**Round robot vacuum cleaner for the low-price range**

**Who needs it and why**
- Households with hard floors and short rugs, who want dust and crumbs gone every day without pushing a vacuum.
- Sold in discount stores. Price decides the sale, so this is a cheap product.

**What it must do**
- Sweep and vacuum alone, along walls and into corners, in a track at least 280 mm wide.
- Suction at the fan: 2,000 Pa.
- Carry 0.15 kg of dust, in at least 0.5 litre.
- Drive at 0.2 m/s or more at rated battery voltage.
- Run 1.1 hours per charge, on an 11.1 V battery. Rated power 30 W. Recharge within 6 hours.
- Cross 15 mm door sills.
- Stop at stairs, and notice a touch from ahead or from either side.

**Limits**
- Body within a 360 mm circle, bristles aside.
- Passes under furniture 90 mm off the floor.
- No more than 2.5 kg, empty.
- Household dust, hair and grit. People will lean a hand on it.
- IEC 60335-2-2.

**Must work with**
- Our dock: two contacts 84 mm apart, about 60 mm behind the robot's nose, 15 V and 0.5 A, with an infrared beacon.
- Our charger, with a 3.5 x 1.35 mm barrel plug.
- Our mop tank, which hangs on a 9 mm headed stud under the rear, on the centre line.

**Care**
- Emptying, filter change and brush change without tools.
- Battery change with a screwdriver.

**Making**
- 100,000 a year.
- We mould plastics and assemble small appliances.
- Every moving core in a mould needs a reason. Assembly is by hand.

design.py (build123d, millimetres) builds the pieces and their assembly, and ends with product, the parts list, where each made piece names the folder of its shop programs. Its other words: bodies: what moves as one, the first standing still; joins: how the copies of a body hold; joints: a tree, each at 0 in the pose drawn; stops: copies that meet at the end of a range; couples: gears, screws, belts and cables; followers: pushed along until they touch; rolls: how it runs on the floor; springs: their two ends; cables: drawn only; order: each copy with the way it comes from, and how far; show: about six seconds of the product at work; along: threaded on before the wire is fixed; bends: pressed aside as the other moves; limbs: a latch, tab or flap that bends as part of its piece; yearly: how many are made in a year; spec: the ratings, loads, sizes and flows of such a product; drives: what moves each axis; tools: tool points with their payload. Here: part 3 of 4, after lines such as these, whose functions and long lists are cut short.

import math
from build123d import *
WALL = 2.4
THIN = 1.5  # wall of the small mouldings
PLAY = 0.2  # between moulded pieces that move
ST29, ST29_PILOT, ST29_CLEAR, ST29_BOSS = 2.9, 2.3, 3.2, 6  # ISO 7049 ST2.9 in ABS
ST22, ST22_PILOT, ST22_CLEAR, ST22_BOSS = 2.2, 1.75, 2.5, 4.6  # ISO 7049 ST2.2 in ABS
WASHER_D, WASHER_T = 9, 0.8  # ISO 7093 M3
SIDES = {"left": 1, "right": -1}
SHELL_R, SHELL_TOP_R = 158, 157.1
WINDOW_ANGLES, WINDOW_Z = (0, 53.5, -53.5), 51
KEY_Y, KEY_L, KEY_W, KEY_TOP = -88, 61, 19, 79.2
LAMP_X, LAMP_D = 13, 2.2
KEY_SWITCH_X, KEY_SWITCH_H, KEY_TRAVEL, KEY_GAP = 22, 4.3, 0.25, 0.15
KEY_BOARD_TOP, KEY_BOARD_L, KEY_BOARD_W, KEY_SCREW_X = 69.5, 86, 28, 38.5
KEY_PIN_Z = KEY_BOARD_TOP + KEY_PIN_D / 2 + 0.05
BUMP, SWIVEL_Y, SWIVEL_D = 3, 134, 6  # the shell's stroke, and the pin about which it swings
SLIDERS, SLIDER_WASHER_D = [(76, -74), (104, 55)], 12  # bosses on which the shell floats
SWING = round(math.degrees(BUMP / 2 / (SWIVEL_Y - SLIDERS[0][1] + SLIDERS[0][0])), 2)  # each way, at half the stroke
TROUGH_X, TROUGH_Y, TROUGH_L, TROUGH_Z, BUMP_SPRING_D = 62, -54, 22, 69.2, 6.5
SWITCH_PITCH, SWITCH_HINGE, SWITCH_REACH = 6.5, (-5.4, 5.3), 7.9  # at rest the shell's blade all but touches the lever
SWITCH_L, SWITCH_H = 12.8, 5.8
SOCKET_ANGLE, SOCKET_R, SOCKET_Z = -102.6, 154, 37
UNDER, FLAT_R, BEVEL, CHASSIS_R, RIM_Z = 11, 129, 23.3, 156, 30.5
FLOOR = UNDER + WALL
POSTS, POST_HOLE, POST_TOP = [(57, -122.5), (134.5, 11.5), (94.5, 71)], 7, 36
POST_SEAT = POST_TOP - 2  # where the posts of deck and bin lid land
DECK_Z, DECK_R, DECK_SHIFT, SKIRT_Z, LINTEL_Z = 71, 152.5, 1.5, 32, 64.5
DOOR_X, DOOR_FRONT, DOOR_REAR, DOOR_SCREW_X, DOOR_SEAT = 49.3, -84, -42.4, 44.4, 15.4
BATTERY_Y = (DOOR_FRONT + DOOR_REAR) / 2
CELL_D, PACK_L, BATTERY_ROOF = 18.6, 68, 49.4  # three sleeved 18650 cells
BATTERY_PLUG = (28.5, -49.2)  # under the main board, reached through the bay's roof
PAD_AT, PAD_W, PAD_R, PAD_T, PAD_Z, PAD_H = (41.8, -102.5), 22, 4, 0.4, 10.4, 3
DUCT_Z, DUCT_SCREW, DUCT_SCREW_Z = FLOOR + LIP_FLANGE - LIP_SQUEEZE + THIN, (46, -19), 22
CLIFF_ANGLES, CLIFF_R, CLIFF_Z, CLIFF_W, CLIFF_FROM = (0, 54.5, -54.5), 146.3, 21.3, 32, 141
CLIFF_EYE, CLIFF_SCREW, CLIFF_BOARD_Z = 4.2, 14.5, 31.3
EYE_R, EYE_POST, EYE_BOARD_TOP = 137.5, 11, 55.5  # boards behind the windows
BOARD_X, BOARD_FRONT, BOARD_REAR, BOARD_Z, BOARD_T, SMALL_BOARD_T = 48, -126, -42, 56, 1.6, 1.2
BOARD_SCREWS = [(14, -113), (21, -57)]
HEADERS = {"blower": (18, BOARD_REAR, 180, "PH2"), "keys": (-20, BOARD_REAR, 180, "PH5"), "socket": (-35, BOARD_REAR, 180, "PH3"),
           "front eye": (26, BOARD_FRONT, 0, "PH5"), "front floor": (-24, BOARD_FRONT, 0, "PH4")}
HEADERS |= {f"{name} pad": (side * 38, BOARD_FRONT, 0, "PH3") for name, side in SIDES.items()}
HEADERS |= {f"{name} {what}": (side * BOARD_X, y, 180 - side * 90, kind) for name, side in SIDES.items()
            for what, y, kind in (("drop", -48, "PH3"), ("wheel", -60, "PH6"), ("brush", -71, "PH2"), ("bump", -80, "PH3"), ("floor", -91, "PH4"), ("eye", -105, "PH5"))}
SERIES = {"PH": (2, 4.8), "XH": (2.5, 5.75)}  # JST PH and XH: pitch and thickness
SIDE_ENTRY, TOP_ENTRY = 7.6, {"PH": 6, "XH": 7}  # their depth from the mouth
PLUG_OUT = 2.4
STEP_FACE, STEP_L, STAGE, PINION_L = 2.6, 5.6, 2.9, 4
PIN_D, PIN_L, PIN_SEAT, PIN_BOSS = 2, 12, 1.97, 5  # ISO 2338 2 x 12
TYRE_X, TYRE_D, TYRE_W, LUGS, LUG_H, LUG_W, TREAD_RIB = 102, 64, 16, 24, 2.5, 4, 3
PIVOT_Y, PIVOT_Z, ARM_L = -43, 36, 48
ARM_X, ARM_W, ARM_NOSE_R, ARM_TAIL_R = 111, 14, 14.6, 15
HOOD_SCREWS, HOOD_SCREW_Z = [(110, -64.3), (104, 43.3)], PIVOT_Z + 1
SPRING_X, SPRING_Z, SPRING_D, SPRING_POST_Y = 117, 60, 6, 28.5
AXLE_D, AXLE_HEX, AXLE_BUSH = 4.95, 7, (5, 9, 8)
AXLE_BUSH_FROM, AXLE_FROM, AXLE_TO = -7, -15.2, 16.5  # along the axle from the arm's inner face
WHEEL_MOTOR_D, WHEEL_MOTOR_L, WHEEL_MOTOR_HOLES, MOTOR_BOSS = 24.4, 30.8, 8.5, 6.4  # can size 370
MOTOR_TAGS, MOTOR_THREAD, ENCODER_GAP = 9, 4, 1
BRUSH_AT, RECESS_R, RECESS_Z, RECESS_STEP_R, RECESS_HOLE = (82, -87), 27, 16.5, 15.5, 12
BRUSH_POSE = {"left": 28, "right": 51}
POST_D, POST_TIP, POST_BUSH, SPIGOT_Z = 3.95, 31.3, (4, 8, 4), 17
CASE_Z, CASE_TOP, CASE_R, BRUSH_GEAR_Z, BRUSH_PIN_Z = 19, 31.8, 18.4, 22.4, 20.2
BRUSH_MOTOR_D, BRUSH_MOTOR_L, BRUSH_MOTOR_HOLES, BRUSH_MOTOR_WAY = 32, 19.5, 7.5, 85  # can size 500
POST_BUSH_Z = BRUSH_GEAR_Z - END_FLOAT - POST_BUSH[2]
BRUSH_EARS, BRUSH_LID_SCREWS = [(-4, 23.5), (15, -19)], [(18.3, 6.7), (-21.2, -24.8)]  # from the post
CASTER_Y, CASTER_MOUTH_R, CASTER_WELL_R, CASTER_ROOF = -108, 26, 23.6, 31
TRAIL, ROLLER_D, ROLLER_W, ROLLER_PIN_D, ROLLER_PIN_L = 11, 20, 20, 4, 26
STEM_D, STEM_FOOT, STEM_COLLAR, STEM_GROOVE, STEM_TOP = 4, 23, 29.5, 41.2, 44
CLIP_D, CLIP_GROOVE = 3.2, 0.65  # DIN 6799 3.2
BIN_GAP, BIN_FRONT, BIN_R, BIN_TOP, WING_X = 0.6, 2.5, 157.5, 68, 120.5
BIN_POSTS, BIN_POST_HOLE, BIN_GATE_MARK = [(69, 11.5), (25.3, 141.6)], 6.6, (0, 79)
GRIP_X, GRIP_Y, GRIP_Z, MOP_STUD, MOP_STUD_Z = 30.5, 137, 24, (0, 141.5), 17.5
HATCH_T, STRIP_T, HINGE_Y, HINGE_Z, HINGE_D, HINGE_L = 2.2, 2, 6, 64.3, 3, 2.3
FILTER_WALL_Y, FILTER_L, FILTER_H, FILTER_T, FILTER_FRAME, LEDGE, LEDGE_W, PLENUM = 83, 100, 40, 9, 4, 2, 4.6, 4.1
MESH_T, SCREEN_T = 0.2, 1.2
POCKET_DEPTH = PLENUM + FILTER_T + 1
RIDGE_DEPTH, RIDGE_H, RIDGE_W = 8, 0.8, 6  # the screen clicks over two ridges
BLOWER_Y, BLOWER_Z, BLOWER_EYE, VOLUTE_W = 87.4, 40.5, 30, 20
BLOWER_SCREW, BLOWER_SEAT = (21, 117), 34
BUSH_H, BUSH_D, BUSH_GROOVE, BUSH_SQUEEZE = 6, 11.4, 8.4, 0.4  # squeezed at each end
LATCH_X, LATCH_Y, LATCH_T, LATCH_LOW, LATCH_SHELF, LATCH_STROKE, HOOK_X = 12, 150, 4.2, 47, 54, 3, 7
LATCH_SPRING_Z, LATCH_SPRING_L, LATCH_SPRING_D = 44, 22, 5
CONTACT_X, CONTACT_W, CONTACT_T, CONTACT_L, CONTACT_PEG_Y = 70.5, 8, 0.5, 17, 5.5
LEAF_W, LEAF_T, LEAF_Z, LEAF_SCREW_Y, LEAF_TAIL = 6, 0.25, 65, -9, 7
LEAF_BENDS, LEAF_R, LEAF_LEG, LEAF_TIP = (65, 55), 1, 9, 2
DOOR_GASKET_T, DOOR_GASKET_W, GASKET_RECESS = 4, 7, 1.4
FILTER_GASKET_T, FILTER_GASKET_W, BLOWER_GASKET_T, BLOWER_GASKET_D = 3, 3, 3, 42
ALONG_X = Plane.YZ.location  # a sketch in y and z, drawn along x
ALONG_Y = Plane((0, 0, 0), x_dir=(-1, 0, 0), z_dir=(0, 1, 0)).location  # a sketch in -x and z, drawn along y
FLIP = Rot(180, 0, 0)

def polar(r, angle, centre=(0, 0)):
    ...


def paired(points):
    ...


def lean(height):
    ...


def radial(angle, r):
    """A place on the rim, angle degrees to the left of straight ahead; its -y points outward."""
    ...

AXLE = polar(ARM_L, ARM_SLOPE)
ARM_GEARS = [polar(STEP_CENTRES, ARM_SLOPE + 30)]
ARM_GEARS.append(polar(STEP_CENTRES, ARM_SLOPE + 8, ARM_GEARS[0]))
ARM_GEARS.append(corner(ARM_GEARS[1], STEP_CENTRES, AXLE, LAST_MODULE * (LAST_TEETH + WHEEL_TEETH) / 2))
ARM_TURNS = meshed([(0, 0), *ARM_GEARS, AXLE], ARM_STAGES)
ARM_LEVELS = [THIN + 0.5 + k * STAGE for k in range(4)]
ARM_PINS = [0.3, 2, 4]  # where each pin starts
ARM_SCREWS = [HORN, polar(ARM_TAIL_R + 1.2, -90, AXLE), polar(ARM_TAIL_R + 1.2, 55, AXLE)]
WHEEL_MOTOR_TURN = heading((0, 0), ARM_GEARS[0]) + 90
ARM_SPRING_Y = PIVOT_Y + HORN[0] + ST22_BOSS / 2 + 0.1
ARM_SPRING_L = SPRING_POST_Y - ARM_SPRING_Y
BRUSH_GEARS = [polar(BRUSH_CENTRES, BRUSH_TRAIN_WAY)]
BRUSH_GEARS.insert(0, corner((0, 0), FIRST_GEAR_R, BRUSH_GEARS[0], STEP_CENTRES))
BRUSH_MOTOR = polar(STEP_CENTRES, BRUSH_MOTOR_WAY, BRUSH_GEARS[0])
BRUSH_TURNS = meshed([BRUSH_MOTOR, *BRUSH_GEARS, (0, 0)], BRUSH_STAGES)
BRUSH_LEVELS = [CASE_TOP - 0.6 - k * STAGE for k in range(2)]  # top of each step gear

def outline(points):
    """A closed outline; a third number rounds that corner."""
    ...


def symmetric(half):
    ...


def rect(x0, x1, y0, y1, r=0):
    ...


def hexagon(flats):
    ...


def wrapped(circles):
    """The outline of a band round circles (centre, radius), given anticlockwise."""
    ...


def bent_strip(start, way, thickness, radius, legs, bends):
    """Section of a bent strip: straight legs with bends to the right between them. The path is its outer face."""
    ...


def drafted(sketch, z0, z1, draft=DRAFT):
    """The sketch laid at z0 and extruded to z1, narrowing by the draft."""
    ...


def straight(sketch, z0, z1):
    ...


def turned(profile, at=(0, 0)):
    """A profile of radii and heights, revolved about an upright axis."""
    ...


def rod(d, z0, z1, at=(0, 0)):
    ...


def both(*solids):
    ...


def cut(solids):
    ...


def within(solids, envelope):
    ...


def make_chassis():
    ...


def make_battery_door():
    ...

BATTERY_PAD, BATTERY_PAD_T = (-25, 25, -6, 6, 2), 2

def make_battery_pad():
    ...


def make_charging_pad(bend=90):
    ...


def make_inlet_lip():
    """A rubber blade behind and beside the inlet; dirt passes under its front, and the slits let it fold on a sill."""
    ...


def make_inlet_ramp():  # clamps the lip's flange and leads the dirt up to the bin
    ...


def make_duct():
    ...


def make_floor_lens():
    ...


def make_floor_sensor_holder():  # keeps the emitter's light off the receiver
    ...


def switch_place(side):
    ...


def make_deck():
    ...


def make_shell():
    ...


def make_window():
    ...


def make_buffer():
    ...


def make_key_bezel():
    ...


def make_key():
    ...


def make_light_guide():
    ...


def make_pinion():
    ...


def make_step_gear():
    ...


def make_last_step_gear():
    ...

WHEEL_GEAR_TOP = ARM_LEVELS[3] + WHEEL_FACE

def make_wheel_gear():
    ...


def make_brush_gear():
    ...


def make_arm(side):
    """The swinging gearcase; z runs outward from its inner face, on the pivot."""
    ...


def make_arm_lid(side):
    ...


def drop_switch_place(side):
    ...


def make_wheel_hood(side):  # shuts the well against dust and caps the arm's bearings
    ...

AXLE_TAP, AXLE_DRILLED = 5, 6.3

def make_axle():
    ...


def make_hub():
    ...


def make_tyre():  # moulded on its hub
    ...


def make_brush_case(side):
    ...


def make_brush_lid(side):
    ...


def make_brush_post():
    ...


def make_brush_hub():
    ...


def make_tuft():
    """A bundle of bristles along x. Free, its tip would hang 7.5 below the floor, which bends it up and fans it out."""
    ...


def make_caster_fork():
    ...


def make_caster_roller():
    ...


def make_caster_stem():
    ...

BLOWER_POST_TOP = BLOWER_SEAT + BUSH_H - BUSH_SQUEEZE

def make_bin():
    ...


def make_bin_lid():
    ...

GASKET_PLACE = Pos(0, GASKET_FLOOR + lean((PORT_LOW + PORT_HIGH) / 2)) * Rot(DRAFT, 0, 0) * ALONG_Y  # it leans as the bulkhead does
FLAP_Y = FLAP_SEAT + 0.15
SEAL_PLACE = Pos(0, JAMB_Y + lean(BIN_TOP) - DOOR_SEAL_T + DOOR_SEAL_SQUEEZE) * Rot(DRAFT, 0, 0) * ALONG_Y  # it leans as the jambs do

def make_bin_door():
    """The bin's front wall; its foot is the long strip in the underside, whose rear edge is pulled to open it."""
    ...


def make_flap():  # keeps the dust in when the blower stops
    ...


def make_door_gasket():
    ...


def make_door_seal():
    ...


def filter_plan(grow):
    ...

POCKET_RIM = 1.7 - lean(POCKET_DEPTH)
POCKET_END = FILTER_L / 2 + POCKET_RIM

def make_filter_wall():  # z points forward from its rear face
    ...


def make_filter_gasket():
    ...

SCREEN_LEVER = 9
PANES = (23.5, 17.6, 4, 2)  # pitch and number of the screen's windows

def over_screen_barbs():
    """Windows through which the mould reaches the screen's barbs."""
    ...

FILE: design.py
def make_screen():  # the coarse filter's frame
    """Two square barbs hold the filter on its gasket; their levers are pressed inward, and it comes straight out through the door."""
    face, foot, catch = RIDGE_H + 0.1, -RIDGE_DEPTH - 2.4, -RIDGE_DEPTH - 0.35
    tab = [(face, foot), (face + 1.2, foot), (face + 1.45, 0), (face + 1.35, SCREEN_LEVER), (face + 0.2, SCREEN_LEVER), (face + 0.1, SCREEN_T), (-1, SCREEN_T), (-1, 0), (face + 0.11, 0)]
    barb = [(face + 0.5, catch), (0.15, catch), (0.15, catch - 0.3), (face, foot), (face + 0.5, foot)]
    width = rect(-FILTER_L, FILTER_L, BLOWER_Z - RIDGE_W, BLOWER_Z + RIDGE_W)
    with BuildPart() as screen:
        add(straight(filter_plan(POCKET_RIM), 0, SCREEN_T))
        add(straight(filter_plan(0), -1, 0) - straight(filter_plan(-1.2), -1, 0))  # presses on the filter's frame
        tabs = both(ALONG_Y * straight(outline([(POCKET_END + x, z) for x, z in tab]), 0, 2 * BLOWER_Z))
        add(within(tabs, drafted(width, 0, foot)) + within(tabs, drafted(width, 0, SCREEN_LEVER)))
        cut(over_screen_barbs())
        add(both(ALONG_Y * straight(outline([(POCKET_END + x, z) for x, z in barb]), BLOWER_Z - RIDGE_W / 2, BLOWER_Z + RIDGE_W / 2)))
        add(drafted(rect(-15, 15, BLOWER_Z - 0.65, BLOWER_Z + 0.65), SCREEN_T, SCREEN_LEVER))  # grip
        with Locations((0, BLOWER_Z)):
            with GridLocations(*PANES):
                cut(straight(rect(-10.3, 10.3, -7.3, 7.3, 1), 0, SCREEN_T))
    return screen.part


def make_blower_gasket():
    with BuildPart() as gasket:
        Cylinder(BLOWER_GASKET_D / 2, BLOWER_GASKET_T, align=(Align.CENTER, Align.CENTER, Align.MIN))
        Hole(BLOWER_EYE / 2)
    return gasket.part


def make_blower_bush():
    hole, groove, r = ST29_BOSS / 2 + 0.06, BUSH_GROOVE / 2, BUSH_D / 2
    with BuildPart() as bush:
        add(turned([(hole, 0), (r, 0, 0.4), (r, 2), (groove, 2), (groove, 4), (r, 4), (r, BUSH_H, 0.4), (hole, BUSH_H)]))
    return bush.part


HOOK_TOP = DECK_Z + 1.8


def make_latch():  # pressed down by the thumb
    front, rear = LATCH_Y - LATCH_T, LATCH_Y + LATCH_T
    face = rect(-LATCH_X + 0.1, LATCH_X - 0.1, LATCH_LOW, BIN_TOP, 1)
    with BuildPart() as latch:
        add([ALONG_Y * drafted(face, LATCH_Y, front), ALONG_Y * drafted(face, LATCH_Y, rear)])
        add(ALONG_X * straight(outline([(front, BIN_TOP - 1), (LATCH_Y, BIN_TOP - 1), (LATCH_Y, HOOK_TOP), (LATCH_Y - 0.8, HOOK_TOP - 0.05), (front, DECK_Z - 0.8)]), -HOOK_X, HOOK_X))
        add(ALONG_Y * drafted(rect(-LATCH_X + 2, LATCH_X - 2, LATCH_SHELF, LATCH_SHELF + 2.4, 0.8), rear - 1, SHELL_R))
        seat = LATCH_SPRING_Z + LATCH_SPRING_L
        cut(ALONG_Y * drafted(rect(-3.7, 3.7, LATCH_LOW - 2, seat + 0.04), front, rear - 1.8))
        cut(both(ALONG_Y * drafted(rect(5.2, LATCH_X - 1.7, LATCH_LOW + 1.6, seat, 0.5), front, rear - 1.8)))
    return latch.part


CONTACT_FACE = BIN_FRONT - lean(BIN_TOP - UNDER) / 2 - CONTACT_T
CONTACT_FOOT, CONTACT_HOLE = 5, (1.57, CONTACT_PEG_Y - CONTACT_FACE)


def make_bin_contact():
    """Its foot lies under the lid; z = 0 is the lid's underside, y = 0 the contact face."""
    bend = 2 * CONTACT_T
    section = bent_strip((0, -CONTACT_L), 90, CONTACT_T, CONTACT_T, (CONTACT_L - bend, CONTACT_FOOT), (90,))
    with BuildPart() as contact:
        add(ALONG_X * straight(section, -CONTACT_W / 2, CONTACT_W / 2))
        cut(rod(CONTACT_HOLE[0], -1, 0, (0, CONTACT_HOLE[1])))
    return contact.part


LEAF_HOLES = [(ST22_CLEAR, 0), (1.4, 2 - LEAF_TAIL)]  # for the screw and the wire
LEAF_OUTER = LEAF_R + LEAF_T
LEAF_FOOT = CONTACT_FACE + 0.02 - LEAF_SCREW_Y - LEAF_OUTER - LEAF_LEG * math.cos(math.radians(LEAF_BENDS[0]))


def make_contact_leaf():
    with BuildPart() as leaf:
        add(ALONG_X * straight(bent_strip((-LEAF_TAIL, 0), 0, LEAF_T, LEAF_R, (LEAF_TAIL + LEAF_FOOT, LEAF_LEG, LEAF_TIP), LEAF_BENDS), -LEAF_W / 2, LEAF_W / 2))
        cut([rod(d, -1, 0, (0, y)) for d, y in LEAF_HOLES])
    return leaf.part


# ---------------------------------------------------------------- bare boards
def bare_board(plan, holes, thickness=SMALL_BOARD_T):
    with BuildPart() as board:
        extrude(plan, amount=thickness)
        cut([rod(d, 0, thickness, at) for d, at in holes])
    return board.part


# Each board: x0, x1, y0, y1, corner radius, and its holes.
MAIN_BOARD = (-BOARD_X, BOARD_X, BOARD_FRONT, BOARD_REAR, 3), [(2.7, at) for at in paired(BOARD_SCREWS)]
KEY_BOARD = (-KEY_BOARD_L / 2, KEY_BOARD_L / 2, -KEY_BOARD_W / 2, KEY_BOARD_W / 2, 2), [(2.7, at) for at in paired([(KEY_SCREW_X, 0)])]
WALL_BOARD = (-16, 16, -6, 10, 1), [(2.7, (EYE_POST, 0)), (2.2, (-EYE_POST, 0))]
FLOOR_BOARD = (-12, 18.5, -8.5, 4.2, 1), [(2.7, (CLIFF_SCREW, 0)), (2, (-9, 0))]
ENCODER_BOARD = (-12, 12, -18.2, 12, 4), [(4, (0, 0))]  # the header's pins lie clear of the motor's can
PAD_ROWS = {"encoder": -14.4, "floor": -6.3, "eye": -3.6, "keys": 5.5}  # y of the holes for their leads
PIN_OFFSET = 0.55  # of a top-entry header's pins from its middle
MOTOR_TAG_HOLE = 1.6


def make_main_board():
    return bare_board(rect(*MAIN_BOARD[0]), MAIN_BOARD[1], BOARD_T)


def make_key_board():
    return bare_board(rect(*KEY_BOARD[0]), KEY_BOARD[1])


def make_wall_sensor_board():
    return bare_board(rect(*WALL_BOARD[0]), WALL_BOARD[1])


def make_floor_sensor_board():
    return bare_board(rect(*FLOOR_BOARD[0]), FLOOR_BOARD[1])


def make_encoder_board():
    return bare_board(rect(*ENCODER_BOARD[0]), ENCODER_BOARD[1] + [(MOTOR_TAG_HOLE, at) for at in paired([(MOTOR_TAGS, 0)])])


# ---------------------------------------------------------------- springs and bought parts
def make_tube(outer, inner, length):
    """A coil spring as fitted, a bush, a washer or a ring magnet."""
    with BuildPart() as tube:
        add(turned([(inner / 2, 0), (outer / 2, 0), (outer / 2, length), (inner / 2, length)]))
    return tube.part


# Wire, outside diameter, active coils, free and fitted length
# The arm's spring is drawn between horn and post; its hooks reach 8 further. It gives 0.2 N m, so the weight (0.37) keeps the arm up against the rated thrust (0.12).
ARM_SPRING = (0.6, SPRING_D, 44, 36, ARM_SPRING_L)
BUMPER_SPRING = (0.5, BUMP_SPRING_D, 14, 29, TROUGH_L)
LATCH_SPRING = (0.45, LATCH_SPRING_D, 13, 29, LATCH_SPRING_L)


def make_spring(wire, outer, coils, free, fitted):
    return make_tube(outer, outer - 2 * wire, fitted)


def make_screw(d, length, head_d, head_h, point):
    """Pan head with a cross recess."""
    tip = [(0.1 * d, -length), (d / 2, 0.8 * d - length)] if point else [(0.38 * d, -length), (d / 2, 0.12 * d - length)]
    with BuildPart() as screw:
        add(turned([(0, -length), *tip, (d / 2, 0), (head_d / 2, 0), (head_d / 2, head_h, 0.5 * head_h), (0, head_h)]))
        with PolarLocations(0, 2, angular_range=180):
            cut(ALONG_Y * straight(symmetric([(0.12 * d, 0.35 * head_h), (0.5 * d, head_h + 0.01)]), -0.11 * d, 0.11 * d))
    return screw.part


def make_st29(length):
    return make_screw(ST29, length, 5.5, 2.4, True)


def make_st22(length):
    return make_screw(ST22, length, 4.2, 1.8, True)


def make_dowel(d, length):
    with BuildPart() as dowel:
        Cylinder(d / 2, length, align=(Align.CENTER, Align.CENTER, Align.MIN))
        chamfer(dowel.edges().filter_by(GeomType.CIRCLE), d / 10)
    return dowel.part


def make_caster_clip():
    with BuildPart() as clip:
        add(make_tube(7, CLIP_D, 0.6))
        cut(straight(symmetric([(1.35, 0), (1.35, 1.2), (2.4, 4)]), 0, 0.6))
    return clip.part


def make_motor(d, length, holes, thread):
    """A can motor: its face on z = 0, its tags behind."""
    with BuildPart() as motor:
        add(turned([(1.05, THIN), (MOTOR_BOSS / 2, THIN), (MOTOR_BOSS / 2, 0), (d / 2, 0, 0.8), (d / 2, -length, 0.4), (MOTOR_BOSS / 2, -length),
                    (MOTOR_BOSS / 2, -length - ENCODER_GAP), (1.05, -length - ENCODER_GAP)]))
        add([rod(1.5, -length, -length - 3.2, at) for at in paired([(MOTOR_TAGS, 0)])])
        cut([rod(thread, 0, -MOTOR_THREAD, at) for at in paired([(holes, 0)])])
    return motor.part


def make_motor_shaft(tail):
    with BuildPart() as shaft:
        add(turned([(0, -tail), (1, -tail), (1, 6.3), (0.8, 6.5), (0, 6.5)]))
    return shaft.part


def make_battery():
    r = CELL_D / 2
    cells = [(-r + 0.1, r), (r - 0.1, r), (0, r + (CELL_D - PLAY) * math.sin(math.radians(60)))]
    with BuildPart() as pack:
        add(ALONG_X * straight(wrapped([(at, r) for at in cells]), -PACK_L / 2, PACK_L / 2))
        fillet(pack.faces().filter_by(Axis.X).edges(), 1)
    return pack.part


def make_filter():
    with BuildPart() as cartridge:
        extrude(filter_plan(0), amount=FILTER_T)
        cut(straight(filter_plan(-FILTER_FRAME), 0, FILTER_T))
        for k in range(-11, 12):
            slant = 1.3 * (-1) ** k
            pleat = outline([(4.05 * k + u * slant + v, z) for u, v, z in ((-1, -0.2, 0.5), (-1, 0.2, 0.5), (1, 0.2, FILTER_T - 0.5), (1, -0.2, FILTER_T - 0.5))])
            add(ALONG_Y * straight(pleat, BLOWER_Z - FILTER_H / 2 + 1, BLOWER_Z + FILTER_H / 2 - 1))
        add(straight(rect(FILTER_L / 2 - 22, FILTER_L / 2 - 2, BLOWER_Z - 5, BLOWER_Z + 5, 1), FILTER_T, FILTER_T + 0.3))  # pull tab
    return cartridge.part


def make_mesh():
    with BuildPart() as mesh:
        with BuildSketch():
            add(filter_plan(-1.5))
            with Locations((0, BLOWER_Z)):
                with GridLocations(5.8, 5.8, 16, 6):
                    Rectangle(5.2, 5.2, mode=Mode.SUBTRACT)
        extrude(amount=MESH_T)
    return mesh.part


def volute_plan(inset):
    with BuildSketch() as plan:
        add(wrapped([((-3, 0), 26.8 - inset), ((0, -1), 24.9 - inset)]))
        add(rect(-3, 34 + inset, 11 + inset, 26.8 - inset))
    return plan.sketch

def make_blower():
    """Volute and motor; z runs rearward from the inlet's face."""
    ear = BLOWER_SEAT + 2 - BLOWER_Z
    with BuildPart() as blower:
        extrude(volute_plan(0), amount=VOLUTE_W)
        cut([straight(volute_plan(1.3), 1.3, VOLUTE_W - 1.3), rod(BLOWER_EYE - 4, 0, 2)])
        add(turned([(0, VOLUTE_W), (14, VOLUTE_W), (14, VOLUTE_W + 19, 2), (0, VOLUTE_W + 19)]))
        cut(rod(3.1, 10, VOLUTE_W + 16))
        with BuildSketch(Plane.XZ.offset(-ear - 2)):
            with Locations((0, BLOWER_SCREW[1] - BLOWER_Y)):
                SlotOverall(2 * BLOWER_SCREW[0] + 12, 12)
                Rectangle(20, 12, mode=Mode.SUBTRACT)
                with GridLocations(2 * BLOWER_SCREW[0], 0, 2, 1):
                    Circle(BUSH_GROOVE / 2, mode=Mode.SUBTRACT)
        extrude(amount=2)
    return blower.part


def make_impeller():
    with BuildPart() as impeller:
        add([turned([(0, 11), (2.5, 11), (6, 16.5), (22.5, 16.5), (22.5, 17.7), (1.5, 17.7), (1.5, VOLUTE_W + 15.9), (0, VOLUTE_W + 15.9)]), turned([(13, 1.8), (22.5, 1.8), (22.5, 2.8), (13, 2.8)])])
        with PolarLocations(0, 9):
            add(straight(bent_strip((11, 0), 75, 0.8, 24, (1, 3.4), (24,)), 2.5, 17))
    return impeller.part


def make_key_switch():
    with BuildPart() as body:
        extrude(rect(-3, 3, -3, 3), amount=3.5)
        add([straight(rect(-4.5, 4.5, y - 0.35, y + 0.35), 0, 0.3) for y in (-2.25, 2.25)])
        cut(rod(3.7, 2.2, 3.5))
    return body.part


def make_key_switch_button():
    with BuildPart() as button:
        add(rod(3.5, 2.7, KEY_SWITCH_H))
    return button.part


def make_bump_switch():
    with BuildPart() as case:
        extrude(rect(-SWITCH_L / 2, SWITCH_L / 2, -1.5, 5, 0.4), amount=SWITCH_H)
        add([straight(rect(x - 0.25, x + 0.25, -5, -1), 2.3, 3.5) for x in (-5.08, 0, 5.08)])
        cut([rod(2, 0, SWITCH_H, at) for at in paired([(SWITCH_PITCH / 2, 0)])] + [rod(1.3, 1.2, 4.6, SWITCH_HINGE), straight(rect(-2.75, -0.25, 2.2, 5), 2.05, 3.75)])
    return case.part


def make_bump_lever():
    with BuildPart() as lever:
        with Locations(Location((*SWITCH_HINGE, 2.9), (0, 0, 12.5))):
            Cylinder(0.6, 3.2)
            Box(10.8, 0.3, 3.2, align=(Align.MIN, Align.CENTER, Align.CENTER))
        add(ALONG_Y * rod(1.6, 4, 6.1, (1.5, 2.9)))
    return lever.part


def header_sizes(kind):
    pitch, thickness = SERIES[kind[:2]]
    return (int(kind[2]) + 1) * pitch / 2, thickness


def make_header(kind, depth=SIDE_ENTRY):
    """Its mouth lies on y = 0 and faces -y; the slot in its wall is the key."""
    half, height = header_sizes(kind)
    with BuildPart() as header:
        extrude(rect(-half, half, 0, depth), amount=height)
        cut([straight(rect(0.6 - half, half - 0.6, 0, 4.6), 0.6, height - 0.6), straight(rect(-0.7, 0.7, 0, 4.6), 1, height)])
    return header.part


def make_plug(kind):
    half, height = header_sizes(kind)
    with BuildPart() as plug:
        add([straight(rect(0.58 - half, half - 0.58, 0, 4.5), 0.58, height - 0.58), straight(rect(-0.6, 0.6, 0, 4.5), 1, height - 0.1), straight(rect(-half, half, -PLUG_OUT, 0), 0.3, height - 0.2)])
    return plug.part


def make_socket():
    with BuildPart() as socket:
        add(rod(8, -12, 0))
        Box(7.3, 8, 24, mode=Mode.INTERSECT)
        add(turned([(0, 0), (5.1, 0), (5.1, 1), (4.6, 1.5), (0, 1.5)]))
        cut(turned([(0.65, -7.5), (1.95, -7.5), (1.95, 1.5), (0, 1.5), (0, 0.5), (0.65, 0.5)]))  # takes a 3.5 x 1.35 barrel plug
        add([straight(rect(x - 0.15, x + 0.15, -0.8, 0.8), -17, -12) for x in (-2.6, 0, 2.6)])
    return socket.part


def make_socket_nut():
    with BuildPart() as nut:
        extrude(hexagon(10), amount=2)
        Hole(4.02)
    return nut.part


# ---------------------------------------------------------------- places
def on_arm(side, out, at=(0, 0), turn=0, inward=False):
    """A place on a wheel arm, out mm outboard of its inner face; z points outboard, or inward."""
    place = Pos(side * ARM_X, PIVOT_Y, PIVOT_Z) * ALONG_X * Pos(*at, side * out) * Rot(0, 0, turn)
    return place * FLIP if (side < 0) != inward else place


def on_brush(side, z, at=(0, 0), turn=0):
    """A place in a brush drive; the right one mirrors the left."""
    return Pos(side * (BRUSH_AT[0] + at[0]), BRUSH_AT[1] + at[1], z) * Rot(0, 0, turn if side > 0 else 180 - turn)


def brush_place(name):
    return Pos(SIDES[name] * BRUSH_AT[0], BRUSH_AT[1]) * Rot(0, 0, BRUSH_POSE[name])


def encoder_place(side):
    return on_arm(side, -WHEEL_MOTOR_L - ENCODER_GAP, turn=WHEEL_MOTOR_TURN + 180 * (side > 0), inward=True)


def brush_motor_place(side):
    """Its plus tag lies on its own +x: inboard on the left motor, outboard on the right."""
    return on_brush(side, CASE_TOP + THIN, BRUSH_MOTOR, BRUSH_MOTOR_WAY + side * 90) * FLIP


def floor_board_place(angle):
    return radial(angle, CLIFF_R) * Pos(0, 0, CLIFF_BOARD_Z + SMALL_BOARD_T) * FLIP


def wall_board_place(angle):
    return radial(angle, EYE_R) * Pos(0, 0, EYE_BOARD_TOP) * FLIP


def header_place(name):
    x, y, way, _ = HEADERS[name]
    return Pos(x, y, BOARD_Z + BOARD_T) * Rot(0, 0, way)


def upright(place, series):
    """A top-entry header that stands on this place."""
    return place * Pos(0, -SERIES[series][1] / 2, TOP_ENTRY[series]) * Rot(-90, 0, 0)


def encoder_header_place(side):
    return upright(encoder_place(side) * Pos(0, PAD_ROWS["encoder"] - PIN_OFFSET, SMALL_BOARD_T), "PH")


def of_kind(kind):
    return [name for name in HEADERS if HEADERS[name][3] == kind]


def spot(place, x=0, y=0, z=0):
    return [round(v, 3) for v in (place * Pos(x, y, z)).position]


HANDS = tuple(SIDES.values())
HUB_FACE = TYRE_X - TYRE_W / 2 - ARM_X
KEY_BOARD_PLACE = Pos(0, KEY_Y, KEY_BOARD_TOP - SMALL_BOARD_T)
BATTERY_HEADER_PLACE = upright(Pos(*BATTERY_PLUG, BOARD_Z) * FLIP, "XH")
SOCKET_PLACE = radial(SOCKET_ANGLE, SOCKET_R) * Pos(0, 0, SOCKET_Z) * Rot(90, 0, 0)
FILTER_PLACE = Pos(0, FILTER_WALL_Y + WALL) * Rot(90, 0, 0)
BLOWER_PLACE = Pos(0, BLOWER_Y, BLOWER_Z) * ALONG_Y
ROLLER_PLACE = Pos(0, CASTER_Y + TRAIL, ROLLER_D / 2) * ALONG_X

if __name__ == "__main__":
    step_gear, pinion, gear_pin, tuft = make_step_gear(), make_pinion(), make_dowel(PIN_D, PIN_L), make_tuft()
    wheel_gear, brush_gear, axle, hub, tyre = make_wheel_gear(), make_brush_gear(), make_axle(), make_hub(), make_tyre()
    post, brush_hub, window, pad = make_brush_post(), make_brush_hub(), make_window(), make_charging_pad()
    lens, holder, floor_board, wall_board = make_floor_lens(), make_floor_sensor_holder(), make_floor_sensor_board(), make_wall_sensor_board()
    wheel_motor, brush_motor = make_motor(WHEEL_MOTOR_D, WHEEL_MOTOR_L, WHEEL_MOTOR_HOLES, 3), make_motor(BRUSH_MOTOR_D, BRUSH_MOTOR_L, BRUSH_MOTOR_HOLES, 2.5)
    long_screw, short_screw, long_small_screw, small_screw = make_st29(9.5), make_st29(6.5), make_st22(9.5), make_st22(6.5)
    washer, switch, lever = make_tube(WASHER_D, 3.2, WASHER_T), make_bump_switch(), make_bump_lever()
    cliffs = [radial(angle, CLIFF_R) for angle in CLIFF_ANGLES]
    key_switches = [Pos(x, y, KEY_BOARD_TOP) for x, y in paired([(KEY_SWITCH_X, KEY_Y)])]

    assembly = Compound(children=[
        make_chassis(),  # Chassis-1
        make_deck(),  # Deck-1
        *[Pos(*at, POST_SEAT - WALL) * FLIP * long_screw for at in paired(POSTS)],  # Case screw
        make_battery_door(),  # Battery door-1
        *[Pos(*at, UNDER + 2.6) * FLIP * long_screw for at in paired([(DOOR_SCREW_X, BATTERY_Y)])],  # Door screw
        Pos(0, BATTERY_Y, FLOOR) * make_battery(),  # Battery-1
        Pos(0, BATTERY_Y, BATTERY_ROOF - BATTERY_PAD_T) * make_battery_pad(),  # Battery pad-1
        *[Pos(*at, PAD_Z) * pad for at in paired([PAD_AT])],  # Charging pad
        SOCKET_PLACE * make_socket(),  # Charging socket-1
        SOCKET_PLACE * Pos(0, 0, -WALL - 2) * make_socket_nut(),  # Socket nut-1
        make_inlet_lip(),  # Inlet lip-1
        make_inlet_ramp(),  # Inlet ramp-1
        make_duct(),  # Duct-1
        *[Pos(*at, DUCT_SCREW_Z + THIN) * long_screw for at in paired([DUCT_SCREW])],  # Duct screw
        Pos(0, 0, BOARD_Z) * make_main_board(),  # Main board-1
        *[Pos(*at, BOARD_Z + BOARD_T) * small_screw for at in paired(BOARD_SCREWS)],  # Board screw
        *[header_place(name) * make_header("PH2") for name in of_kind("PH2")],  # Header PH2
        *[header_place(name) * make_plug("PH2") for name in of_kind("PH2")],  # Plug PH2
        *[header_place(name) * make_header("PH3") for name in of_kind("PH3")],  # Header PH3
        *[header_place(name) * make_plug("PH3") for name in of_kind("PH3")],  # Plug PH3
        *[header_place(name) * make_header("PH4") for name in of_kind("PH4")],  # Header PH4
        *[header_place(name) * make_plug("PH4") for name in of_kind("PH4")],  # Plug PH4
        *[header_place(name) * make_header("PH5") for name in of_kind("PH5")],  # Header PH5
        *[header_place(name) * make_plug("PH5") for name in of_kind("PH5")],  # Plug PH5
        *[header_place(name) * make_header("PH6") for name in of_kind("PH6")],  # Header PH6
        *[header_place(name) * make_plug("PH6") for name in of_kind("PH6")],  # Plug PH6
        BATTERY_HEADER_PLACE * make_header("XH5", TOP_ENTRY["XH"]),  # Battery header-1
        BATTERY_HEADER_PLACE * make_plug("XH5"),  # Battery plug-1
        *[place * lens for place in cliffs],  # Floor lens
        *[place * holder for place in cliffs],  # Floor sensor holder
        *[floor_board_place(angle) * floor_board for angle in CLIFF_ANGLES],  # Floor sensor board
        *[place * Pos(CLIFF_SCREW, 0, CLIFF_BOARD_Z + SMALL_BOARD_T) * long_small_screw for place in cliffs],  # Floor sensor screw
        *[wall_board_place(angle) * wall_board for angle in WINDOW_ANGLES],  # Wall sensor board
        *[wall_board_place(angle) * Pos(EYE_POST, 0, SMALL_BOARD_T) * small_screw for angle in WINDOW_ANGLES],  # Wall sensor screw
        *[Pos(*at, LEAF_Z) * make_contact_leaf() for at in paired([(CONTACT_X, LEAF_SCREW_Y)])],  # Contact leaf
        *[Pos(*at, LEAF_Z - LEAF_T) * FLIP * small_screw for at in paired([(CONTACT_X, LEAF_SCREW_Y)])],  # Leaf screw
        *[switch_place(side) * switch for side in HANDS],  # Bump switch
        *[switch_place(side) * lever for side in HANDS],  # Bump lever

        make_shell(),  # Shell-1
        *[Rot(0, 0, angle) * window for angle in WINDOW_ANGLES],  # Window
        make_buffer(),  # Buffer-1
        Pos(0, KEY_Y) * make_key_bezel(),  # Key bezel-1
        Pos(0, KEY_Y) * make_key(),  # Key-1
        *[Pos(*at, KEY_TOP) * make_light_guide() for at in paired([(LAMP_X, KEY_Y)])],  # Light guide
        KEY_BOARD_PLACE * make_key_board(),  # Key board-1
        *[place * make_key_switch() for place in key_switches],  # Key switch
        *[place * make_key_switch_button() for place in key_switches],  # Key switch button
        *[KEY_BOARD_PLACE * Pos(*at) * FLIP * small_screw for at in paired([(KEY_SCREW_X, 0)])],  # Key screw
        *[Pos(*at, DECK_Z - PLAY - WASHER_T) * make_tube(SLIDER_WASHER_D, 3.2, WASHER_T) for at in paired(SLIDERS)],  # Shell washer
        *[Pos(*at, DECK_Z - PLAY - WASHER_T) * FLIP * short_screw for at in paired(SLIDERS)],  # Shell screw
        *[Pos(*at, TROUGH_Z) * ALONG_Y * make_spring(*BUMPER_SPRING) for at in paired([(TROUGH_X, TROUGH_Y)])],  # Bumper spring

        Pos(ARM_X, PIVOT_Y, PIVOT_Z) * ALONG_X * make_arm(1),  # Left arm-1
        Pos(-ARM_X, PIVOT_Y, PIVOT_Z) * ALONG_X * make_arm(-1),  # Right arm-1
        Pos(ARM_X, PIVOT_Y, PIVOT_Z) * ALONG_X * make_arm_lid(1),  # Left arm lid-1
        Pos(-ARM_X, PIVOT_Y, PIVOT_Z) * ALONG_X * make_arm_lid(-1),  # Right arm lid-1
        *[on_arm(side, ARM_W + THIN, at) * long_small_screw for side in HANDS for at in ARM_SCREWS],  # Arm screw
        *[on_arm(side, 0, turn=WHEEL_MOTOR_TURN) * wheel_motor for side in HANDS],  # Wheel motor
        *[on_arm(side, 0) * make_motor_shaft(WHEEL_MOTOR_L + 7.2) for side in HANDS],  # Wheel motor shaft
        *[on_arm(side, THIN, polar(way * WHEEL_MOTOR_HOLES, WHEEL_MOTOR_TURN)) * make_screw(3, 5, 5.6, 2.4, False) for side in HANDS for way in (1, -1)],  # Wheel motor screw
        *[encoder_place(side) * make_encoder_board() for side in HANDS],  # Encoder board
        *[encoder_header_place(side) * make_header("PH5", TOP_ENTRY["PH"]) for side in HANDS],  # Encoder header
        *[encoder_header_place(side) * make_plug("PH5") for side in HANDS],  # Encoder plug
        *[encoder_place(side) * Pos(0, 0, 3) * make_tube(10, 2.05, 3) for side in HANDS],  # Encoder magnet
        *[on_arm(side, THIN + 0.3) * pinion for side in HANDS],  # Pinion
        *[on_arm(side, start, at) * gear_pin for side in HANDS for at, start in zip(ARM_GEARS, ARM_PINS)],  # Gear pin
        *[on_arm(side, ARM_LEVELS[0], ARM_GEARS[0], ARM_TURNS[1]) * step_gear for side in HANDS],  # Nylon step gear
        *[on_arm(side, ARM_LEVELS[1], ARM_GEARS[1], ARM_TURNS[2]) * step_gear for side in HANDS],  # Acetal step gear
        *[on_arm(side, ARM_LEVELS[2], ARM_GEARS[2], ARM_TURNS[3]) * make_last_step_gear() for side in HANDS],  # Last step gear
        *[on_arm(side, WHEEL_GEAR_TOP, AXLE, ARM_TURNS[4], inward=True) * wheel_gear for side in HANDS],  # Wheel gear
        *[on_arm(side, AXLE_BUSH_FROM, AXLE) * make_tube(AXLE_BUSH[1], AXLE_BUSH[0], AXLE_BUSH[2]) for side in HANDS],  # Axle bush
        *[on_arm(side, 0, AXLE) * axle for side in HANDS],  # Axle
        *[on_arm(side, HUB_FACE, AXLE) * hub for side in HANDS],  # Hub
        *[on_arm(side, HUB_FACE, AXLE) * tyre for side in HANDS],  # Tyre
        *[on_arm(side, HUB_FACE, AXLE, inward=True) * make_screw(3, 6, 5.6, 2.4, False) for side in HANDS],  # Hub screw
        *[Pos(side * SPRING_X, ARM_SPRING_Y, SPRING_Z) * ALONG_Y * make_spring(*ARM_SPRING) for side in HANDS],  # Arm spring
        make_wheel_hood(1),  # Left wheel hood-1
        make_wheel_hood(-1),  # Right wheel hood-1
        *[drop_switch_place(side) * switch for side in HANDS],  # Drop switch
        *[drop_switch_place(side) * lever for side in HANDS],  # Drop lever
        *[Pos(*at, HOOD_SCREW_Z + THIN) * long_screw for at in paired(HOOD_SCREWS)],  # Hood screw

        Pos(*BRUSH_AT) * make_brush_case(1),  # Left brush case-1
        Pos(-BRUSH_AT[0], BRUSH_AT[1]) * make_brush_case(-1),  # Right brush case-1
        Pos(*BRUSH_AT) * make_brush_lid(1),  # Left brush lid-1
        Pos(-BRUSH_AT[0], BRUSH_AT[1]) * make_brush_lid(-1),  # Right brush lid-1
        *[on_brush(side, CASE_TOP + THIN, at) * small_screw for side in HANDS for at in BRUSH_LID_SCREWS],  # Brush lid screw
        *[on_brush(side, CASE_TOP + THIN, at) * long_screw for side in HANDS for at in BRUSH_EARS],  # Brush drive screw
        *[brush_motor_place(side) * brush_motor for side in HANDS],  # Brush motor
        *[brush_motor_place(side) * make_motor_shaft(BRUSH_MOTOR_L) for side in HANDS],  # Brush motor shaft
        *[brush_motor_place(side) * Pos(way * BRUSH_MOTOR_HOLES, 0, THIN) * make_screw(2.5, 4, 5, 2.1, False) for side in HANDS for way in (1, -1)],  # Brush motor screw
        *[on_brush(side, CASE_TOP - 0.3 - PINION_L, BRUSH_MOTOR) * pinion for side in HANDS],  # Pinion
        *[on_brush(side, BRUSH_PIN_Z, at) * gear_pin for side in HANDS for at in BRUSH_GEARS],  # Gear pin
        *[on_brush(side, BRUSH_LEVELS[0], BRUSH_GEARS[0], BRUSH_TURNS[1]) * FLIP * step_gear for side in HANDS],  # Acetal step gear
        *[on_brush(side, BRUSH_LEVELS[1], BRUSH_GEARS[1], BRUSH_TURNS[2]) * FLIP * step_gear for side in HANDS],  # Nylon step gear
        *[on_brush(side, BRUSH_GEAR_Z, turn=BRUSH_TURNS[3]) * brush_gear for side in HANDS],  # Brush gear
        *[on_brush(side, POST_BUSH_Z) * make_tube(POST_BUSH[1], POST_BUSH[0], POST_BUSH[2]) for side in HANDS],  # Post bush
        *[brush_place(name) * post for name in SIDES],  # Brush post
        *[brush_place(name) * brush_hub for name in SIDES],  # Brush hub
        *[brush_place(name) * Rot(0, 0, 120 * k) * tuft for name in SIDES for k in range(3)],  # Tuft

        Pos(0, CASTER_Y) * make_caster_fork(),  # Caster fork-1
        Pos(0, CASTER_Y) * make_caster_stem(),  # Caster stem-1
        Pos(0, CASTER_Y, STEM_GROOVE + 0.02) * make_caster_clip(),  # Caster clip-1
        ROLLER_PLACE * make_caster_roller(),  # Caster roller-1
        ROLLER_PLACE * Pos(0, 0, -ROLLER_PIN_L / 2) * make_dowel(ROLLER_PIN_D, ROLLER_PIN_L),  # Caster pin-1

        make_bin(),  # Bin-1
        make_bin_lid(),  # Bin lid-1
        *[Pos(*at, POST_SEAT - WALL) * FLIP * long_screw for at in paired(BIN_POSTS)],  # Bin screw
        make_bin_door(),  # Bin door-1
        Pos(0, FLAP_Y) * ALONG_Y * make_flap(),  # Flap-1
        GASKET_PLACE * Pos(0, 0, -DOOR_GASKET_T) * make_door_gasket(),  # Door gasket-1
        SEAL_PLACE * make_door_seal(),  # Door seal-1
        FILTER_PLACE * make_filter_wall(),  # Filter wall-1
        FILTER_PLACE * Pos(0, 0, WALL + LEDGE) * make_filter_gasket(),  # Filter gasket-1
        FILTER_PLACE * Pos(0, 0, WALL + PLENUM) * make_filter(),  # Filter-1
        FILTER_PLACE * Pos(0, 0, WALL + POCKET_DEPTH) * make_screen(),  # Screen-1
        FILTER_PLACE * Pos(0, 0, WALL + POCKET_DEPTH - MESH_T) * make_mesh(),  # Mesh-1
        BLOWER_PLACE * make_blower(),  # Blower-1
        BLOWER_PLACE * make_impeller(),  # Impeller-1
        BLOWER_PLACE * Pos(0, 0, -BLOWER_GASKET_T) * make_blower_gasket(),  # Blower gasket-1
        *[Pos(*at, BLOWER_SEAT) * make_blower_bush() for at in paired([BLOWER_SCREW])],  # Blower bush
        *[Pos(*at, BLOWER_POST_TOP) * washer for at in paired([BLOWER_SCREW])],  # Blower washer
        *[Pos(*at, BLOWER_POST_TOP + WASHER_T) * long_screw for at in paired([BLOWER_SCREW])],  # Blower screw
        make_latch(),  # Latch-1
        Pos(0, LATCH_Y - 0.7, LATCH_SPRING_Z) * make_spring(*LATCH_SPRING),  # Latch spring-1
        *[Pos(*at, BIN_TOP) * make_bin_contact() for at in paired([(CONTACT_X, CONTACT_FACE)])],  # Bin contact
        Pos(*MOP_STUD, MOP_STUD_Z - WASHER_T) * washer,  # Stud washer-1
        Pos(*MOP_STUD, MOP_STUD_Z - WASHER_T) * FLIP * small_screw,  # Stud screw-1
    ])


# ---------------------------------------------------------------- product
UP, DOWN, AHEAD, BEHIND = [0, 0, 1], [0, 0, -1], [0, -1, 0], [0, 1, 0]
SATIN, GLOSS, GREY, WHITE = "#2b2c30 plastic", "#0e0e11 plastic", "#9a9ea3 plastic", "white plastic"


def made(name, material, finish, **more):
    return {name: {"folder": name.lower().replace(" ", "_"), "material": material, "finish": finish, **more}}


def bought(names, what, **more):
    return {name: {"bought": what, **more} for name in names}


def unit(what, *parts):
    """The parts of one bought unit: name, material, finish, grams."""
    return {name: {"bought": what, "material": material, "finish": finish, "grams": grams} for name, material, finish, grams in parts}


def copies(piece, *numbers):
    return [f"{piece}-{n}" for n in numbers]


def put(names, way, travel, **more):
    return {"put": [names] if isinstance(names, str) else names, "from": way, "travel": travel, **more}


def group(name, first, *steps):
    return {"group": name, "steps": [{"put": [first] if isinstance(first, str) else first}, *steps]}


def hinge(name, on, at, axis, **more):
    return {"name": name, "type": "hinge", "on": on, "moves": name, "at": list(at), "axis": axis, **more}


def slide(name, on, at, axis, stroke, **more):
    return {"name": name, "type": "slide", "on": on, "moves": name, "at": list(at), "axis": axis, "range": [0, stroke], **more}

def tapped(d, pitch, holes):
    return [{"male": False, "d": d, "pitch": pitch, "from": [x, y, 0], "to": [x, y, -MOTOR_THREAD]} for x, y in paired([(holes, 0)])]


pieces = {}
for name in ("Chassis", "Deck", "Shell", "Battery door", "Inlet ramp", "Duct", "Floor sensor holder", "Hub", "Bin", "Bin lid", "Bin door", "Filter wall",
             *[f"{hand} {part}" for hand in ("Left", "Right") for part in ("arm", "wheel hood", "brush case")]):
    pieces |= made(name, "ABS", SATIN)
for name in ("Left arm lid", "Right arm lid", "Left brush lid", "Right brush lid"):  # shafts run in them
    pieces |= made(name, "acetal (POM)", SATIN)
for entry in (
    made("Window", "PC", "#17161f plastic"), made("Buffer", "rubber EPDM", "black rubber"), made("Key bezel", "ABS", GLOSS), made("Key", "ABS", "#dde3e6 plastic"),
    made("Light guide", "PC", "#9cc8f5 plastic"), made("Floor lens", "PC", "clear"), made("Battery pad", "foam", "black foam"),
    made("Charging pad", "steel DC01", "nickel", set=True), made("Contact leaf", "phosphor bronze", "nickel", flexible=True), made("Bin contact", "brass C260", "nickel"),
    *[made(name, "FR4", "green") for name in ("Main board", "Key board", "Wall sensor board", "Encoder board")], made("Floor sensor board", "FR4", "black"),
    made("Pinion", "sintered bronze", "bronze"), made("Acetal step gear", "acetal (POM)", WHITE), made("Nylon step gear", "PA6", "#e6dfc8 plastic"),
    made("Last step gear", "PA6-GF30", "#d8cfb0 plastic"), made("Inlet lip", "TPE", "#303033 rubber"), made("Door seal", "foam", "black foam"),
    made("Wheel gear", "acetal (POM)", WHITE), made("Brush gear", "acetal (POM)", WHITE), made("Tyre", "TPE", "#303033 rubber"),
    made("Axle", "cold-heading steel C10C", "nickel", threads=[{"male": False, "d": 3, "pitch": 0.5, "from": [0, 0, AXLE_FROM], "to": [0, 0, AXLE_FROM + AXLE_TAP]}]),
    made("Brush post", "cold-heading steel C10C", "nickel"), made("Caster stem", "cold-heading steel C10C", "nickel"),
    made("Brush hub", "PP", SATIN), made("Caster fork", "acetal (POM)", GLOSS), made("Caster roller", "PA6", SATIN),
    *[made(name, "spring steel", "steel") for name in ("Arm spring", "Bumper spring", "Latch spring")],
    made("Flap", "PET", "clear", flexible=True), *[made(f"{name} gasket", "foam", "black foam") for name in ("Door", "Filter", "Blower")],
    made("Screen", "PP", GREY), made("Blower bush", "silicone", "#55585c rubber"), made("Latch", "acetal (POM)", SATIN),
    bought(("Case screw", "Door screw", "Duct screw", "Hood screw", "Brush drive screw", "Bin screw", "Blower screw"), "TAPPING 2.9x9.5"),
    bought(("Shell screw",), "TAPPING 2.9x6.5"),
    bought(("Board screw", "Wall sensor screw", "Leaf screw", "Key screw", "Brush lid screw", "Stud screw"), "TAPPING 2.2x6.5"),
    bought(("Floor sensor screw", "Arm screw"), "TAPPING 2.2x9.5"),
    # These three come with a locking patch
    bought(("Wheel motor screw",), "ISO7045 M3x5"), bought(("Brush motor screw",), "ISO7045 M2.5x4"), bought(("Hub screw",), "ISO7045 M3x6"),
    bought(("Gear pin",), "ISO2338 2x12"), bought(("Caster pin",), "ISO2338 4x26"), bought(("Caster clip",), "DIN6799 3.2"),
    bought(("Shell washer",), "penny washer M3, 12 x 0.8, zinc steel", material="steel", finish="zinc steel", grams=0.65),
    bought(("Mesh",), "woven PP filter mesh, 0.25 mm openings, cut 97 x 37", material="PP", finish=WHITE, grams=0.3, flexible=True),
    bought(("Blower washer", "Stud washer"), "large or penny washer ISO7093 M3, 9 x 0.8, zinc steel", material="steel", finish="zinc steel", grams=0.35),
    bought(("Axle bush",), "sintered bronze bush 5 x 9 x 8", material="sintered bronze", finish="bronze", grams=2.3),
    bought(("Post bush",), "sintered bronze bush 4 x 8 x 4", material="sintered bronze", finish="bronze", grams=1),
    bought(("Encoder magnet",), "ferrite ring magnet 10 x 2 x 3, 8 poles", material="ferrite", finish="#3a3a3c plastic", grams=0.9),
    bought(("Tuft",), "nylon bristle tuft 3.2 x 63", material="PA6", finish="#141414 plastic", grams=0.3, flexible=True),
    bought(("Filter",), "pleated paper filter cartridge 100 x 40 x 9, with pull tab", material="paper", finish=WHITE, grams=12),
    bought(("Battery",), "lithium-ion battery pack 3 x 18650, 11.1 V 3000 mAh, with protection board and thermistor", material="steel", finish="#2563b8 plastic", grams=150),
    unit("small brushed DC motor 370, 12 V 1.3 W, 5600 rpm, shaft at both ends", ("Wheel motor", "steel", "zinc steel", 50), ("Wheel motor shaft", "steel", "steel", 1.1)),
    unit("small brushed DC motor 500, 12 V 0.9 W, 5600 rpm", ("Brush motor", "steel", "zinc steel", 44), ("Brush motor shaft", "steel", "steel", 0.7)),
    unit("brushless blower motor with centrifugal impeller and driver, 11.1 V 18 W, 25000 rpm, 2200 Pa, speed held up to 12.6 V", ("Blower", "PBT", GREY, 72), ("Impeller", "PBT", WHITE, 8)),
    unit("tactile switch 6 x 6 x 4.3, surface mount, 1.6 N", ("Key switch", "pa6", "black plastic", 0.25), ("Key switch button", "pom", "grey plastic", 0.025)),
    *[unit("lever microswitch 12.8 x 6.5 x 5.8, 1 A 125 V, solder tags", (f"{name} switch", "pbt", "black plastic", 0.5), (f"{name} lever", "stainless steel 301", "stainless steel", 0.1))
      for name in ("Bump", "Drop")],
    unit("DC barrel socket, panel 3.5 x 1.35, M8, 15 V 1 A", ("Charging socket", "pa6", "black plastic", 1), ("Socket nut", "brass", "nickel", 0.6)),
):
    pieces |= entry
KINDS = sorted({kind for *_, kind in HEADERS.values()})
PLUGGED = {name: (f"Header {kind}-{n}", f"Plug {kind}-{n}") for kind in KINDS for n, name in enumerate(of_kind(kind), 1)}
for kind in KINDS:
    pieces |= unit(f"JST {kind[:2]} side-entry header, {kind[2]} poles", (f"Header {kind}", "pa6", "#ece6d2 plastic", 0.1 * int(kind[2])))
    pieces |= unit(f"JST {kind[:2]} crimp plug, {kind[2]} poles", (f"Plug {kind}", "pa6", WHITE, 0.08 * int(kind[2])))
for name, series in (("Battery", "XH"), ("Encoder", "PH")):
    pieces |= unit(f"JST {series} top-entry header, 5 poles", (f"{name} header", "pa6", "#ece6d2 plastic", 0.5))
    pieces |= unit(f"JST {series} crimp plug on the {name.lower()}'s lead, 5 poles", (f"{name} plug", "pa6", WHITE, 0.4))
pieces["Wheel motor"]["threads"] = tapped(3, 0.5, WHEEL_MOTOR_HOLES)
pieces["Brush motor"]["threads"] = tapped(2.5, 0.45, BRUSH_MOTOR_HOLES)
pieces["Charging socket"]["threads"] = [{"male": True, "d": 8, "pitch": 0.75, "from": [0, 0, -12], "to": [0, 0, 0]}]
pieces["Socket nut"]["threads"] = [{"male": False, "d": 8, "pitch": 0.75, "from": [0, 0, 0.1], "to": [0, 0, 1.9]}]

bodies = {
    "frame": ["Chassis-1"],
    "bumper": ["Shell-1", "Buffer-1", "Key bezel-1", "Key board-1", *copies("Window", 1, 2, 3), *copies("Key switch", 1, 2), *copies("Key screw", 1, 2),
               *copies("Shell washer", 1, 2, 3, 4), *copies("Shell screw", 1, 2, 3, 4)],
    "key": ["Key-1", *copies("Light guide", 1, 2)],
    "caster": ["Caster fork-1", "Caster stem-1", "Caster clip-1", "Caster pin-1"],
    "roller": ["Caster roller-1"],
    "bin": ["Bin-1", "Bin lid-1", "Filter wall-1", "Filter gasket-1", "Filter-1", "Screen-1", "Mesh-1", "Blower-1", "Blower gasket-1", "Latch spring-1", "Stud washer-1", "Stud screw-1",
            *copies("Bin screw", 1, 2, 3, 4), *copies("Blower bush", 1, 2), *copies("Blower washer", 1, 2), *copies("Blower screw", 1, 2), *copies("Bin contact", 1, 2)],
    "bin door": ["Bin door-1", "Flap-1", "Door gasket-1", "Door seal-1"],
    "latch": ["Latch-1"],
    "blower": ["Impeller-1"],
}
joins = [["Buffer-1", "Shell-1", "glue"], ["Battery pad-1", "Chassis-1", "glue"], ["Flap-1", "Bin door-1", "glue"], ["Door gasket-1", "Bin door-1", "glue"],
         ["Door seal-1", "Bin door-1", "glue"], ["Bin door-1", "Bin-1", "snap"], ["Mesh-1", "Screen-1", "weld"],
         ["Blower gasket-1", "Blower-1", "glue"], ["Filter gasket-1", "Filter wall-1", "glue"], ["Screen-1", "Filter wall-1", "snap"], ["Caster stem-1", "Caster fork-1", "press"],
         ["Caster pin-1", "Caster fork-1", "snap"], ["Caster clip-1", "Caster stem-1", "snap"], *[[window, "Shell-1", "glue"] for window in copies("Window", 1, 2, 3)]]
for header, plug in (*PLUGGED.values(), ("Battery header-1", "Battery plug-1")):  # a plug is kept by its friction lock
    joins += [[header, "Main board-1", "solder"], [plug, header, "press"]]
KEY_ROCK = round(math.degrees((KEY_GAP + KEY_TRAVEL) / KEY_SWITCH_X), 2)
BIN_OUT, DOOR_OPEN, LEVER_STROKE = 165, 90, 11
joints = [
    # A blow from ahead slides the shell and closes both switches; one from the side also swings it, and closes that side's alone
    {"name": "bumper", "type": "turn-slide", "on": "frame", "moves": "bumper", "at": [0, SWIVEL_Y, DECK_Z + WALL], "axis": BEHIND, "about": UP,
     "range": {"slide": [0, BUMP], "turn": [-SWING, SWING]}, "after": {"bumper.slide": BUMP / 2}},
    hinge("key", "bumper", (0, KEY_Y, KEY_PIN_Z), BEHIND, range=[-KEY_ROCK, KEY_ROCK], holds_by="hand"),  # the switches' domes stop it and level it again
    hinge("caster", "frame", (0, CASTER_Y, CASTER_ROOF + 5), UP),
    hinge("roller", "caster", spot(ROLLER_PLACE), [1, 0, 0]),
    slide("bin", "frame", (0, FILTER_WALL_Y, BIN_TOP), BEHIND, BIN_OUT, comes_out=True, after={"latch": LATCH_STROKE}),
    slide("latch", "bin", (0, LATCH_Y, LATCH_SHELF), DOWN, LATCH_STROKE),
    # The door opens once the bin is right out, and its barb keeps it shut
    hinge("bin door", "bin", (0, HINGE_Y, HINGE_Z), [-1, 0, 0], range=[0, DOOR_OPEN], after={"latch": LATCH_STROKE, "bin": BIN_OUT + 55}, holds_by=["Bin door-1", "Bin-1"]),
    hinge("blower", "bin", spot(BLOWER_PLACE, z=VOLUTE_W + 8), AHEAD),
]
stops = [{"joint": "bumper.slide", "at": at, "between": ["Shell-1", "Deck-1"]} for at in (0, BUMP)]
stops += [{"joint": "latch", "at": 0, "between": ["Latch-1", "Bin lid-1"]}, {"joint": "latch", "at": LATCH_STROKE, "between": ["Latch-1", "Bin-1"]},
          {"joint": "bin", "at": 0, "between": ["Bin lid-1", "Deck-1"]}]
springs = [{"copy": "Latch spring-1", "from": ["bin", [0, LATCH_Y - 0.7, LATCH_SPRING_Z]], "to": ["latch", [0, LATCH_Y - 0.7, LATCH_SPRING_Z + LATCH_SPRING_L]]}]
couples, followers, modules, wheel_steps, brush_steps = [], [], [], [], []
# At 12 V, but the blower at 11.1 V. Blower: 5.6 mN m at 25,000 rpm. Wheels: 2.5 mN m at 4,850 rpm through 63.2:1. Brushes: 1.8 mN m at 4,650 rpm through 30.8:1. The trains pass 70%.
drives = [{"joint": "blower", "by": ["Blower-1", "Impeller-1"], "rated": 0.0056, "peak": 0.0096, "speed": 150000, "brake": False}]
